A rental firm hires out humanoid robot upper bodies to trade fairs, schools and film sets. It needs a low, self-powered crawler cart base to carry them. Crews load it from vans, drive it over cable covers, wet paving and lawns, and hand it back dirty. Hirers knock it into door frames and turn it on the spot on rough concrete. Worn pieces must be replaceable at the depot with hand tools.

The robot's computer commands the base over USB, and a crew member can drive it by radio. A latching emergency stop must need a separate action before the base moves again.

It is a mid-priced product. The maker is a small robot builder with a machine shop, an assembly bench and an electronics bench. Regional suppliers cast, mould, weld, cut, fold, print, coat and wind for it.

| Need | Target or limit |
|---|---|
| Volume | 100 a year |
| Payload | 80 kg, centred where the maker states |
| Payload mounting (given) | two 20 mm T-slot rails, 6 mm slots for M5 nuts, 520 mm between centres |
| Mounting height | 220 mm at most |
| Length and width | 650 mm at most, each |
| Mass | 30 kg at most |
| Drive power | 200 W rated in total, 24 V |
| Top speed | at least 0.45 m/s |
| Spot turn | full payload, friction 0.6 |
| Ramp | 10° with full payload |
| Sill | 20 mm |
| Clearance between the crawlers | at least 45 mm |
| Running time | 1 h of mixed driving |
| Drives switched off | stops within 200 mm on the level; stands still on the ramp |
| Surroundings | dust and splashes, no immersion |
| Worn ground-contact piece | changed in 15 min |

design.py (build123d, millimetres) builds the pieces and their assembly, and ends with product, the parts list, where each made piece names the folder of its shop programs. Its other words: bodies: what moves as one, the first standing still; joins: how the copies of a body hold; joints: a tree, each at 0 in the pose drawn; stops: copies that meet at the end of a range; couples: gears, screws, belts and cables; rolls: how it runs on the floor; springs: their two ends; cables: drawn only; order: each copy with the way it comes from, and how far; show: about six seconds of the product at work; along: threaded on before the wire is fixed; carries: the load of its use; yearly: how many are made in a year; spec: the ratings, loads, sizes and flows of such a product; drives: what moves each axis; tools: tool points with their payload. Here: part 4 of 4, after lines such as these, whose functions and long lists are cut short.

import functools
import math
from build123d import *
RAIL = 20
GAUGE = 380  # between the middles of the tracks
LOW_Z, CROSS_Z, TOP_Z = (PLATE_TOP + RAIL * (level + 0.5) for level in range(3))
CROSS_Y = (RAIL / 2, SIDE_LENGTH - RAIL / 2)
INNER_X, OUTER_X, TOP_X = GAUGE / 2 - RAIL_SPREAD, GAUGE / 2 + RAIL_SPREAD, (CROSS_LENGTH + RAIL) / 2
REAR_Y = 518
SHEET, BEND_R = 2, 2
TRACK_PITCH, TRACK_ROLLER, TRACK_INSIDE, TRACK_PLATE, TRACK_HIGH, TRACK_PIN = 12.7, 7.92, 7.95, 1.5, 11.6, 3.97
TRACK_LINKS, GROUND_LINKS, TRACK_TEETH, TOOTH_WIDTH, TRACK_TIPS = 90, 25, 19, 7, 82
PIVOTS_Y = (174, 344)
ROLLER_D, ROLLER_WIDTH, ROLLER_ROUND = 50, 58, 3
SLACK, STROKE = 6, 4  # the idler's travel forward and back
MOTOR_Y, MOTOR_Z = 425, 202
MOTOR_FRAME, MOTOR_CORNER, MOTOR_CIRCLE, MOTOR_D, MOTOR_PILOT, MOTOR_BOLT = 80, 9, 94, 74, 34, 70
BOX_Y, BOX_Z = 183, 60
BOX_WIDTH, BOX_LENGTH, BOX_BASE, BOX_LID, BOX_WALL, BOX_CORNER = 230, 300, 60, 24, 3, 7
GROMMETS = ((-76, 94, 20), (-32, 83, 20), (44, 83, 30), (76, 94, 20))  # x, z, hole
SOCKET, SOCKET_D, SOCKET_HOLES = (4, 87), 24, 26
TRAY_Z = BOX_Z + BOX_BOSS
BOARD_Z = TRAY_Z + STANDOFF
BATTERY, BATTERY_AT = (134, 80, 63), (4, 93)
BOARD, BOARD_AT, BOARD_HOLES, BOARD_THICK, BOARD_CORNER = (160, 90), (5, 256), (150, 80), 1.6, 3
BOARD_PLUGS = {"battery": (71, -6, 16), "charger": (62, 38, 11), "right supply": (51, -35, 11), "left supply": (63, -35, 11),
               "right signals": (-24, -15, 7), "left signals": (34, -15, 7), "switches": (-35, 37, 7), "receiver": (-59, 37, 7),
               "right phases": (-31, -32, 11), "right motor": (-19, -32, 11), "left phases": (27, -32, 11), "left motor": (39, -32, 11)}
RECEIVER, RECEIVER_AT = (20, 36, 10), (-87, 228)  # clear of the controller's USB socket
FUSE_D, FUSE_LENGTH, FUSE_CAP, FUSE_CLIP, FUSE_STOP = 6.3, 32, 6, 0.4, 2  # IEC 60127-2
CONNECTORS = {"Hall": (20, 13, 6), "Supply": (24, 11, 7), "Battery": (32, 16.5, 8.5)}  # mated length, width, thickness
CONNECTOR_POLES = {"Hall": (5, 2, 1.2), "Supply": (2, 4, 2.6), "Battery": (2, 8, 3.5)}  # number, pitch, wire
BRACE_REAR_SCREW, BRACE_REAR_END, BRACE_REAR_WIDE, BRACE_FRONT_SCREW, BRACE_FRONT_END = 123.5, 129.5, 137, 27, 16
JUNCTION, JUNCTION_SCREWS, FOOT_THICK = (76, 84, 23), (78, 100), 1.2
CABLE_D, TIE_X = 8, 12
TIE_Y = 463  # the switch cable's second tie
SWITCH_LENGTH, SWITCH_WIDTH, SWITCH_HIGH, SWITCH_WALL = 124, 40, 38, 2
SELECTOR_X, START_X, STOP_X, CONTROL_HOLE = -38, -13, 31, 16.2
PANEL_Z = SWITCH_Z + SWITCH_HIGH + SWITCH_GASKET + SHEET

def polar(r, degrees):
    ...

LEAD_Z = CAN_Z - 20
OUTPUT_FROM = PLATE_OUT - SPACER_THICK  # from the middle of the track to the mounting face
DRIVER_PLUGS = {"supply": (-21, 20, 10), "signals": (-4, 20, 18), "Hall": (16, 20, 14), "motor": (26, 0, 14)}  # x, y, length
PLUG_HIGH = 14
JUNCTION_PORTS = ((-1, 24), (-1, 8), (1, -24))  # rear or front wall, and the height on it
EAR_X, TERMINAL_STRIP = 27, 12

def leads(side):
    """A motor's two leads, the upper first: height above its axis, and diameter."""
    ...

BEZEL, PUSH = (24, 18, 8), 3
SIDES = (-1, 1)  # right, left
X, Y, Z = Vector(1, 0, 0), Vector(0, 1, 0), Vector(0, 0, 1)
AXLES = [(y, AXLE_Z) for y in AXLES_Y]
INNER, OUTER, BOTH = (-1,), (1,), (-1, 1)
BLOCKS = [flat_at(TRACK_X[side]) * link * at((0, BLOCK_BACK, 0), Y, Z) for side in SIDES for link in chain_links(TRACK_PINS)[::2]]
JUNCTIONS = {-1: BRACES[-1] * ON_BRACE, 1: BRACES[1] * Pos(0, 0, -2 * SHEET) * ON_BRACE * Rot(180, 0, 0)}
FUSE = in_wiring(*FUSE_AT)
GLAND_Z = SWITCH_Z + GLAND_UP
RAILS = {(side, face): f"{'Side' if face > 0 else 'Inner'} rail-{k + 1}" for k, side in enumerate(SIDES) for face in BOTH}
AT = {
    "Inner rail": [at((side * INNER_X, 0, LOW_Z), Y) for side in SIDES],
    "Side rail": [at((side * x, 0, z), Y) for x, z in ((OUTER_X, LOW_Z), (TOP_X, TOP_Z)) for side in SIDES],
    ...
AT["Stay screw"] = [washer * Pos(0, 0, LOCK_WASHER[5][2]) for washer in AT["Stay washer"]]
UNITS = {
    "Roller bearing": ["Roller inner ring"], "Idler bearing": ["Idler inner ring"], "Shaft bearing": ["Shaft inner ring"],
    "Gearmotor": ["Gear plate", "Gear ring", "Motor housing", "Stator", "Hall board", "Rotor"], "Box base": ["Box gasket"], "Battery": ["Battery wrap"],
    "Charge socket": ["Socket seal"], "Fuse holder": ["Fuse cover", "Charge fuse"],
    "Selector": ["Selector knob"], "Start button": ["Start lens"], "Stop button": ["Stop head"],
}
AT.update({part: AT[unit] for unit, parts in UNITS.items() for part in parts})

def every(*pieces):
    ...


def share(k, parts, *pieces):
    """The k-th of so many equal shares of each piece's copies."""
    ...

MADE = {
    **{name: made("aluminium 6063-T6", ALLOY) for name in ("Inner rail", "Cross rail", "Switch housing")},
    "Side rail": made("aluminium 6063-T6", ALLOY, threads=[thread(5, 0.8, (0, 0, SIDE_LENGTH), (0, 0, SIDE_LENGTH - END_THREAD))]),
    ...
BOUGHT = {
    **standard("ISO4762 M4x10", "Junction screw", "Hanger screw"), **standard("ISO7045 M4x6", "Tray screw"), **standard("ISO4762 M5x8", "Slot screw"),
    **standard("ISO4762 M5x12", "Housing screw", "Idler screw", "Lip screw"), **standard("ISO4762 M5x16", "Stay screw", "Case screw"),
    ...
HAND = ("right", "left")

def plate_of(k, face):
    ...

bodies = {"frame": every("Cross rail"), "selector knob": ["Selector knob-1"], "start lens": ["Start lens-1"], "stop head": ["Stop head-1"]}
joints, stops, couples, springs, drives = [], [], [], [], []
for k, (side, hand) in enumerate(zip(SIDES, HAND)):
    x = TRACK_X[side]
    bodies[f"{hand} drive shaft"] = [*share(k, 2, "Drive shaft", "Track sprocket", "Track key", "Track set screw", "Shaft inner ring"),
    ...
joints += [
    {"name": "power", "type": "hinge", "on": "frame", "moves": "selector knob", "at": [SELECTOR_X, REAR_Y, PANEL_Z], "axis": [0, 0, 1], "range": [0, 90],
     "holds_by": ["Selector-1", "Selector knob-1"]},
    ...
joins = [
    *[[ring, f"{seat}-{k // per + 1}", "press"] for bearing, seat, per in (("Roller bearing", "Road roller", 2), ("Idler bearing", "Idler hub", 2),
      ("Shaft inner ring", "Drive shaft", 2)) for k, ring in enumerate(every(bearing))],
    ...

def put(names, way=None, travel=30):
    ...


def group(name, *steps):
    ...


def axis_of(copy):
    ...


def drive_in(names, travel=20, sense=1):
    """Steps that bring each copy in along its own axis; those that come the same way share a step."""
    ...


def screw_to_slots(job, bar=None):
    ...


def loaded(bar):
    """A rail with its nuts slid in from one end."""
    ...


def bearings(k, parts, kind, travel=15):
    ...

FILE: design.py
def side_plate(k, face):
    hand, away, number = HAND[k], X * (SIDES[k] * face), 2 * k + (face > 0) + 1
    motor_plate = [put(f"Case nut-{5 + k}", -away, 10),
                   group(f"{hand} motor plate", put(f"Motor plate {hand}-1"), put(every("Case nut")[2 * k:2 * k + 2], -away, 10)), put(f"@{hand} motor plate", away)]
    return group(f"plate {number}", put(plate_of(k, face)), put(share(k, 2, "Pivot nut")[face > 0::2], -away, 10),
                 put(f"Bearing housing-{number}", -away), *(motor_plate if face > 0 else []),
                 put(share(number - 1, 4, "Housing screw"), away), group(f"rail {number}", *loaded(RAILS[SIDES[k], face])), put(f"@rail {number}", Z),
                 *screw_to_slots("flange", RAILS[SIDES[k], face]), *([put(f"Lip screw-{k + 1}", Y)] if face > 0 else []))


def built_bogie(n, out):
    """Both axles are bolted to the inner rocker, and the outer rocker closes it. The pivot sleeves stand in the rockers."""
    def mine(piece, face):
        return share(n, 4, piece)[face > 0::2]

    def rocker(face):
        return [put(mine("Rocker", face)), put(mine("Pivot sleeve", face), out * -face, 10)]

    def bolts(face):
        return [put(mine(piece, face), out * face) for piece in ("Roller lock washer", "Roller bolt")]

    def roller(j):
        return [group(f"roller {j + 1}", put(f"Road roller-{j + 1}"), *bearings(j, 8, "Roller"), put(f"Roller axle-{j + 1}", out, 80), *drive_in(share(j, 8, "Roller circlip"))),
                put(f"@roller {j + 1}", out)]

    return group(f"bogie {n + 1}", *rocker(-1), *roller(2 * n), *roller(2 * n + 1), *bolts(-1), group(f"rocker {n + 1}", *rocker(1)), put(f"@rocker {n + 1}", out), *bolts(1))


def tread(n, out):
    """One block, moulded on its core, and its two screws. The chain lies open on the bench for this."""
    away = axis_of(f"Tread block-{n + 1}")
    return [group(f"tread {n + 1}", put(f"Tread core-{n + 1}"), put(f"Tread block-{n + 1}", away, 6)), put(f"@tread {n + 1}", away, 6),
            {"put": share(n, len(BLOCKS), "Tread screw"), "path": [[round(v, 3) for v in away * -20], list(out * 60)]}]


def crawler(k):
    hand, out = HAND[k], X * SIDES[k]

    def mine(*pieces):
        return share(k, 2, *pieces)

    def stay_fixings(piece, face):
        names = every(piece)
        return names[4 * k:4 * k + 4] if face < 0 else [*names[8 + 3 * k:11 + 3 * k], names[14 + k]]

    def tie_fixings(face):
        return [put(mine(piece)[face > 0], out * face) for piece in ("Tie washer", "Tie lock washer", "Tie bolt")]

    return group(
        f"{hand} crawler",
        side_plate(k, -1), put(f"@plate {2 * k + 1}"),
        put(mine("Stay"), out), put(stay_fixings("Stay washer", -1), -out), put(stay_fixings("Stay screw", -1), -out), put(mine("Tie tube"), out), *tie_fixings(-1),
        put(mine("Guide clip")[::2], -Z, 15), put(mine("Chain guide"), out, 50), put(mine("Guide clip")[1::2], -Z, 15),
        group(f"{hand} shaft", put(mine("Drive shaft")), put(mine("Track key"), axis_of(f"Track key-{k + 1}"), 10), put(mine("Track sprocket"), out, 90),
              *drive_in(mine("Track set screw")), *bearings(k, 2, "Shaft", 55)), put(f"@{hand} shaft", out, 60),  # the press bears on the inner rings
        group(f"{hand} idler", put(mine("Idler hub")), *bearings(k, 2, "Idler"), put(mine("Idler"), out), put(mine("Idler screw"), out),
              put(mine("Idler axle"), out, 70), *drive_in(mine("Idler circlip"), 30)), put(f"@{hand} idler", out),
        side_plate(k, 1), put(f"@plate {2 * k + 2}", out, 80), put(stay_fixings("Stay washer", 1), out), put(stay_fixings("Stay screw", 1), out), *tie_fixings(1),
        *[step for n in (2 * k, 2 * k + 1) for step in (built_bogie(n, out), put(f"@bogie {n + 1}", -Z, 50))],
        *[step for piece in ("Pivot washer", "Pivot lock washer", "Pivot bolt") for step in drive_in(mine(piece), 25)],
        *drive_in(mine("Tension eye")), *drive_in(mine("Idler washer")),
        put(mine("Idler lock washer"), out), put(mine("Idler bolt"), out, 115), put(mine("Idler nut"), -out),
        *[put(mine(piece), -Y, 40) for piece in ("Spring guide", "Tension spring", "Tension washer", "Tension nut")],  # the nuts are started with the idler fully forward
        group(f"{hand} track", put(mine("Track chain")), *[step for n in range(k * len(BLOCKS) // 2, (k + 1) * len(BLOCKS) // 2) for step in tread(n, out)]),
        # The track is laid round the wheels and riveted shut on the idler, under the springs: a spring clip would not pass the rollers.
        # The rivet link's block is screwed on last, with an angled key between the bogies; the springs are then set.
        {"put": [f"@{hand} track"], "in_place": "wound"},
        put(mine("Motor spacer"), -out),
        put(mine("Gearmotor", *UNITS["Gearmotor"], "Layshaft", "Output shaft"), -out, 50), put(mine("Motor washer"), out), put(mine("Motor bolt"), out, 80),
        *drive_in(mine("Side key"), 10), put(mine("Side sprocket"), out, 40), *drive_in(mine("Side set screw"), 10),
        {"put": mine("Side chain"), "in_place": "wound"},  # closed by its connecting link; the motor is then raised to set its slack
        group(f"{hand} case", put(f"Chain case {hand}-1"), put(mine("Lid insert"), out, 10)), put(f"@{hand} case", out, 50), put(mine("Case screw"), out, 50),
        put(f"Case lid {hand}-1", out), put(mine("Lid screw"), out))


order = [
    crawler(0), put("@right crawler"),
    group("rear rail", *loaded("Rear rail-1"), *drive_in(every("Rail screw")), put(every("Brace right", "Brace left"), -Y), *screw_to_slots("brace rear"),
          *[put([box, *share(k, 2, "Junction foot")], axis_of(box), 60) for k, box in enumerate(every("Junction box right", "Junction box left"))],
          *drive_in(every("Junction screw"), 50), *drive_in(every("Junction nut"), 12)),
    put("@rear rail", Y, RAIL), crawler(1), put("@left crawler", -Y, RAIL),  # the heads of the rail's screws slide into the slots, and are then drawn tight
    *[step for end, bar in enumerate(every("Cross rail")) for step in (
        group(f"cross rail {end + 1}", *loaded(bar), put(share(end, 2, "Corner bracket"), Y * (1 - 2 * end)), *screw_to_slots("bracket back", bar)),
        put(f"@cross rail {end + 1}", Z, 110))],
    *screw_to_slots("bracket foot"), *drive_in(every("End cap", "Flat cap")),
    *screw_to_slots("brace front"), {"put": every("Cable tie"), "in_place": "tied"},
    put("Switch end-1", Z), put("Switch housing-1", X, 15), put("Gland end-1", X, 15), *screw_to_slots("switch box"), put("Gland-1", X, 12), put("Gland nut-1", -X, 15),
    group("panel", put("Switch panel-1"), put("Stop disc-1", Z),
          *[put(every(name, *UNITS[name]), Z, 35) for name in ("Selector", "Start button", "Stop button")], put(every("Control nut"), -Z)),
    put("Switch gasket-1", Z, 40), put("@panel", Z, 40), put(every("Panel screw"), Z),  # housing and panel are bedded in silicone sealant at both ends
    group("box", put(every("Box base", "Box gasket")), put(every("Grommet", "Large grommet", "Blind grommet"), Y, 10),
          put(every("Charge socket", "Socket seal"), Y), put(every("Socket screw"), Y), put(every("Socket nut"), -Y),
          group("tray", put("Tray-1"), put(every("Standoff", "Cradle nut"), -Z), put("Battery cradle-1", Z), put(every("Cradle screw"), Z)),
          put("@tray", Z, 70), put(every("Tray screw"), Z, 70),
          put("Box hanger-1", -Y, 70), put("Box hanger-2", Y, 70), put(every("Hanger screw"), -Z),
          put("Control board-1", Z, 70), *[put(share(k, 2, "Motor driver", *(f"Driver {name} plug" for name in DRIVER_PLUGS)), Z, 70) for k in (0, 1)],
          put(every("Board screw", "Radio receiver"), Z)),
    put("@box", Z, 130), *screw_to_slots("hanger"),
    *[step for k, bar in enumerate(every("Side rail")[2:]) for step in (
        group(f"top rail {k + 1}", *loaded(bar), put(share(k, 2, "Gusset"), X * -SIDES[k]), *screw_to_slots("gusset back", bar)), put(f"@top rail {k + 1}", Z, 90))],
    *screw_to_slots("gusset foot"),
    put(every("Battery pad", "Battery ribbon"), Z, 80), put(every("Battery", "Battery wrap"), Z, 100),
    put(every("Fuse holder", "Fuse latch", "Fuse clip", *UNITS["Fuse holder"]), Z, 60),  # these come in with the wiring
    put(every("Hall connector", "Supply connector", "Battery connector"), Z, 60),
    put("Box lid-1", Z, 70), put(every("Box screw"), Z, 40),
]


def driven(distance):
    """The cart's travel, with the turn that it gives the drive shafts and the rollers."""
    return {"roll": distance, **{f"{hand} track": round(360 * distance / (TRACK_TEETH * TRACK_PITCH)) for hand in HAND},
            **{f"{hand} roller {n + 1}": round(360 * distance / (math.pi * ROLLER_D)) for hand in HAND for n in range(len(AXLES))}}

# ---- Electrics
# Battery: 25.6 V (29.2 V full), 12 A rated and 18 A peak, by 2.5 mm2 leads and their blue connector to the control board's XT60 plug and its 20 A fuse.
# Charging: 29.2 V, 2 A, from the socket through the 3 A fuse in the clear holder to the board's diode and 4 A fuse, so that the socket's bare pins are dead.
# Switched: 25.6 V, 0.25 A, from the fuse through a 2 A fuse and the selector. It feeds the 5 V converter and the stop button.
# Logic: 5 V, 0.5 A at most, from the converter, for the controller module and the radio receiver (three wires).
#   A host computer uses the module's USB socket, by way of the blind grommet.
# Hold: 25.6 V, from the switched rail through the stop button's closed contact and the start button; six wires in the switch cable.
#   A latch relay bridges the start button with a contact of its own. It drops with the stop, the selector, the battery, or the controller's link;
#   nothing else feeds this rail, so only the start button brings it back. It feeds the coils of all relays, and the controller reads it.
# Drives: 25.6 V, 18 A peak, from the fuse through the 30 A relay, by 1.25 mm2 pairs to the two drivers (9 A peak each), clamped by a 30 V suppressor.
#   The hold rail charges it through 22 ohm before the controller closes the relays. If it stays up after a stop, the controller does not start again.
# Each driver: six wires to the controller (return, run, direction, brake, speed, speed pulses), and three phases (1 mm2) to its motor's relay on the board.
# Brake: at rest, each motor's relay (two changeover contacts, 10 A) parts the motor from its driver and shorts it through three 1 ohm resistors.
#   This is the stop's second channel, and needs no supply. It halts the loaded cart in some 50 mm, and lets it creep at 0.1 m/s down 10 degrees;
#   there is no holding brake.
# Each motor: three phases (1 mm2) in one lead and its Hall sensors with their 5 V in the other, joined in the junction box to one cable.
#   In the box its phases end in a plug on the board, and its Hall lead in a connector, from which five wires go on to the driver.
def cable(d, finish, *corners):
    """It runs past the corners, each rounded as widely as its two legs allow."""
    points = [Vector(corner) for corner in corners]
    legs = [b - a for a, b in zip(points, points[1:])]
    turns = [0, *(math.tan(math.radians(a.get_angle(b) / 2)) for a, b in zip(legs, legs[1:])), 0]
    radii = [leg.length / max(a + b, 1e-6) for leg, a, b in zip(legs, turns, turns[1:])]
    way = [(points[0], legs[0])]
    for k, (before, after) in enumerate(zip(legs, legs[1:])):
        before, after, corner, turn = before.normalized(), after.normalized(), points[k + 1], turns[k + 1]
        reach = turn * min(radii[k:k + 2])
        middle = corner + (after - before) * reach / (2 + 2 / math.hypot(1, turn))
        way += [(corner - before * reach, before), (middle, before + after), (corner + after * reach, after)]
    way.append((points[-1], legs[-1]))
    way = [stop for stop, onward in zip(way, [*way[1:], None]) if not onward or (onward[0] - stop[0]).length > 1]
    return {"d": d, "finish": finish, "through": [["frame", [round(v, 2) for v in point], [round(v, 4) for v in heading.normalized()]] for point, heading in way]}


def arch(d, colour, start, end, top):
    """A wire that rises from one plug and drops into another."""
    return cable(d, f"{colour} plastic", start, (start.X, start.Y, top), (end.X, end.Y, top), end)


def board_plug(name):
    x, y, high = BOARD_PLUGS[name]
    return Vector(BOARD_AT[0] + x, BOARD_AT[1] + y, BOARD_Z + BOARD_THICK + high)


def driver_plug(k, name):
    return (AT[f"Driver {name} plug"][k] * Pos(0, 0, PLUG_HIGH)).position


def in_line(kind, k, end, out, pole=0):
    """A point so far outside a connector's socket (-1) or plug (1), or where their contacts meet (0), so many pitches aside."""
    return (AT[f"{kind} connector"][k] * Pos(end * (CONNECTORS[kind][0] / 2 + out), pole * CONNECTOR_POLES[kind][1])).position


def through(kind, k, end, out, pole):
    """A wire's straight way into a connector's socket, or out of its plug."""
    return [in_line(kind, k, *stop, pole) for stop in ((0, 0), (end, 0), (end, out))][::end]


def fuse_lead(end, out):
    return (FUSE * Pos(end * (FUSE_LENGTH / 2 + FUSE_STOP + out), 0)).position


def port(side, wall, y, out):
    """A point so far outside a junction box's rear (-1) or front (1) wall, at y above its middle."""
    return (JUNCTIONS[side] * Pos(wall * (JUNCTION[0] / 2 + out), -side * y, FOOT_THICK + JUNCTION[2] / 2)).position


def through_wall(grommet):
    x, z, _ = grommet
    return [(x, BOX_Y + BOX_LENGTH / 2 + out, z) for out in (3, -8)]


GREY, POLES, CORES = "#a4a4a0 rubber", ((-1, "red"), (1, "black")), ("black", "white", "green", "yellow", "blue", "red")
HALL_CORES = ("red", "blue", "green", "yellow", "black")
PHASES, VH_PITCH = ((-1, "blue"), (0, "green"), (1, "yellow")), 3.96
WALL_Y, BATTERY_END, LEAD_X = BOX_Y + BOX_LENGTH / 2, BATTERY_AT[0] + BATTERY[0] / 2, GAUGE / 2 + OUTPUT_FROM + LEAD_Z
TERMINALS = (TERMINAL_STRIP - JUNCTION[0]) / 2
INSIDE_BOX = {-1: [(-76, 305, 94), (-84, 268, 123), (-76, 236, 125), (-60, 224, 125)],  # the left cable's spare length is coiled beside the battery
              1: [(44, 306, 83), (94, 290, 115), (88, 215, 115), (82, 150, 77), (82, 60, 77), (88, 60, 129), (90, 168, 129), (95, 168, 76),
                  (102, 60, 77), (102, 60, 135), (94, 184, 136), (86, 213, 133), (68, 216, 133)]}
cables = []
for k, side in enumerate(SIDES):
    for (height, d), (_, y) in zip(leads(side), JUNCTION_PORTS):
        start = Vector(side * LEAD_X, MOTOR_Y + MOTOR_D / 2 - 3, MOTOR_Z + height)
        cables.append(cable(d, "black rubber", start, start + Y * 9, start + (0, 41, 14), port(side, -1, y, 36), port(side, -1, y, 2), port(side, -1, y, TERMINALS)))
    grommet, sheath_end, hall = GROMMETS[2 * k], Vector(INSIDE_BOX[side][-1]), driver_plug(k, "Hall")
    cables.append(cable(CABLE_D, GREY, *[port(side, *JUNCTION_PORTS[2], out) for out in (TERMINALS, 2, 30)], (grommet[0], WALL_Y + 24, grommet[1]), *through_wall(grommet), *INSIDE_BOX[side]))
    onward = (sheath_end - Vector(INSIDE_BOX[side][-2])).normalized()
    cables.append(cable(3, "black rubber", sheath_end + Z * 2, sheath_end + Z * 2 + onward * 10, in_line("Hall", k, -1, 12), in_line("Hall", k, -1, 0)))
    for pole, colour in enumerate(HALL_CORES, -2):
        cables.append(cable(1.2, f"{colour} plastic", *through("Hall", k, 1, 6, pole), hall + (2 * pole, 0, 7), hall + X * 2 * pole))
    for way, colour in PHASES:
        start, plug = sheath_end + Y * 2.2 * way - Z * 1.5, board_plug(f"{HAND[k]} motor") + Y * VH_PITCH * way
        cables.append(cable(2.2, f"{colour} plastic", start, start + onward * 8, (plug.X, plug.Y, start.Z), plug))
        cables.append(arch(2.2, colour, driver_plug(k, "motor") + Y * VH_PITCH * way, board_plug(f"{HAND[k]} phases") + Y * VH_PITCH * way, 108 + 2.5 * way))
    cables += [arch(1.4, colour, board_plug(f"{HAND[k]} signals") + X * 2.5 * (n - 2.5), driver_plug(k, "signals") + X * 2.5 * (n - 2.5), 101) for n, colour in enumerate(CORES)]
bolt, stud = AT["Motor bolt"][-1] * Pos(0, 0, -MOTOR_BOLT), AT["Junction screw"][-1] * Pos(0, 0, 4)
# One bond runs from the left motor to its junction box's foot; its ring terminals are left out
cables.append(cable(2.5, "orange plastic", bolt.position, (148, 456, 165), (144, 410, 153), (123, 410, 153), (126, 424, 103), (stud * Pos(0, 0, 30)).position, stud.position))
for way, colour in POLES:
    cables.append(arch(2.6, colour, board_plug("left supply") + X * 2 * way, driver_plug(1, "supply") + X * 2 * way, 105 + way))
    start, plug = board_plug("right supply") + X * 2 * way, driver_plug(0, "supply") + X * 2 * way  # the far driver's lead has an extension
    cables.append(cable(2.6, f"{colour} plastic", start, (start.X, start.Y, 117 + way), *through("Supply", 0, -1, 18, way / 2)))
    cables.append(cable(2.6, f"{colour} plastic", *through("Supply", 0, 1, 12, way / 2), plug + Z * 12, plug))
    cell, plug = Vector(BATTERY_END - 0.5, 112 + 3 * way, 111 - 3 * way), board_plug("battery") + Y * 3.6 * -way
    loop = [(x, 143 + 2 * way, 127 + 2 * way) for x in (84, -10)]  # slack, so that the connector can be lifted out and parted
    cables.append(cable(3.5, f"{colour} plastic", cell, cell + X * 13, *loop, *through("Battery", 0, -1, 18, way / 2)))
    cables.append(cable(3.5, f"{colour} plastic", *through("Battery", 0, 1, 34 - 3 * way, way / 2), (plug.X, plug.Y, 113 - 3 * way), plug))
CUPS = [Vector(SOCKET[0], WALL_Y - BOX_WALL - 10, SOCKET[1] - 4 * way) for way, _ in POLES]
CHARGER = [board_plug("charger") + X * 2 * way for way, _ in POLES]
cables += [cable(2.6, "red plastic", CUPS[0], CUPS[0] - Y * 12, (-4, 285, 92), fuse_lead(-1, 18), fuse_lead(-1, 0)),
           cable(2.6, "red plastic", fuse_lead(1, 0), fuse_lead(1, 18), CHARGER[0] + Z * 13, CHARGER[0]),
           cable(2.6, "black plastic", CUPS[1], CUPS[1] - Y * 10, (12, 283, 100), (70, 271, 100), CHARGER[1] + Z * 11, CHARGER[1])]
SHEATH_ENDS = Vector(SWITCH_LENGTH / 2 - 8, REAR_Y, GLAND_Z), Vector(GROMMETS[1][0], WALL_Y - 16, GROMMETS[1][1])
OVER_RAIL, UNDER_RAIL = LOW_Z + (RAIL + CABLE_D) / 2, CROSS_Z - (RAIL + CABLE_D) / 2
cables.append(cable(CABLE_D, GREY, SHEATH_ENDS[0], (BRACE_REAR_SCREW, REAR_Y, GLAND_Z), (164, REAR_Y, GLAND_Z), (INNER_X, TIE_Y + 13, OVER_RAIL), (INNER_X, TIE_Y - 15, OVER_RAIL),
                    (117, 431, OVER_RAIL), (110, 404, 115), (88, CROSS_Y[1], 125), (TIE_X + 30, CROSS_Y[1], UNDER_RAIL), (TIE_X, CROSS_Y[1], UNDER_RAIL),
                    *[(GROMMETS[1][0], CROSS_Y[1], z) for z in (UNDER_RAIL, GROMMETS[1][1])], *through_wall(GROMMETS[1]), SHEATH_ENDS[1]))
for n, colour in enumerate(CORES):  # the switch cable's cores, at both of its ends
    (x, deep), way, core = ((SELECTOR_X, 22), (START_X, 22), (STOP_X, 26))[n // 2], BOTH[n % 2], polar(2.4, 60 * n)
    aside, plug = REAR_Y + way * (14 - 2 * (n // 2)), board_plug("switches") + X * 2.5 * (n - 2.5)
    start = SHEATH_ENDS[0] + (0, way * 1.5, 1.6 * (1 - n // 2))
    cables.append(cable(1.4, f"{colour} plastic", start, start - X * 4, (STOP_X + 13, aside, PANEL_Z - deep), (x + 4, aside, PANEL_Z - deep), (x + 4, REAR_Y + way * 3.8, PANEL_Z - deep)))
    start = SHEATH_ENDS[1] + (core.X, 0, core.Y)
    cables.append(cable(1.4, f"{colour} plastic", start, start - Y * 8, (plug.X, plug.Y + 13, 101), (plug.X, plug.Y, 101), plug))
cables += [arch(1.4, colour, board_plug("receiver") + X * 2.5 * way, Vector(RECEIVER_AT[0] + 2.5 * way, RECEIVER_AT[1] + RECEIVER[1] / 2 - 5, TRAY_Z + SHEET + RECEIVER[2] + 8), 97 + way)
           for way, colour in ((-1, "brown"), (0, "orange"), (1, "yellow"))]

PAYLOAD = 80  # kg
product = {
    "name": "Crawler robot cart base",
    "yearly": 100,
    "pieces": {**{name: {"folder": name.lower().replace(" ", "_"), **piece} for name, piece in MADE.items()}, **BOUGHT},
    "bodies": bodies, "joins": joins, "joints": joints, "stops": stops, "couples": couples, "springs": springs, "drives": drives,
    "rolls": {"along": [0, -1, 0], "wheels": []},  # it rolls on its tracks, and no wheel touches the floor
    "tools": [{"on": bar, "at": [side * TOP_X, sum(PIVOTS_Y) / 2, TOP_Z + RAIL / 2], "payload_kg": PAYLOAD / 2}  # the two top rails share the load, midway between the bogies' pivots
              for side, bar in zip(SIDES, every("Side rail")[2:])],
    "carries": [{"on": every("Side rail")[2:], "newtons": 800}],
    "cables": cables, "order": order,
    "show": [{"move": {"power": 90, "start": PUSH}, "seconds": 0.6}, {"move": {"start": 0, **driven(400)}, "seconds": 2},
             *[{"move": {f"{hand} tension": give for hand in HAND}, "seconds": 0.5} for give in (STROKE - 1, 0)],
             {"move": driven(0), "seconds": 2}, {"move": {"emergency stop": PUSH}, "seconds": 0.4}],
    "spec": {"grams": 23000, "volts": 24, "watts": 200},
}
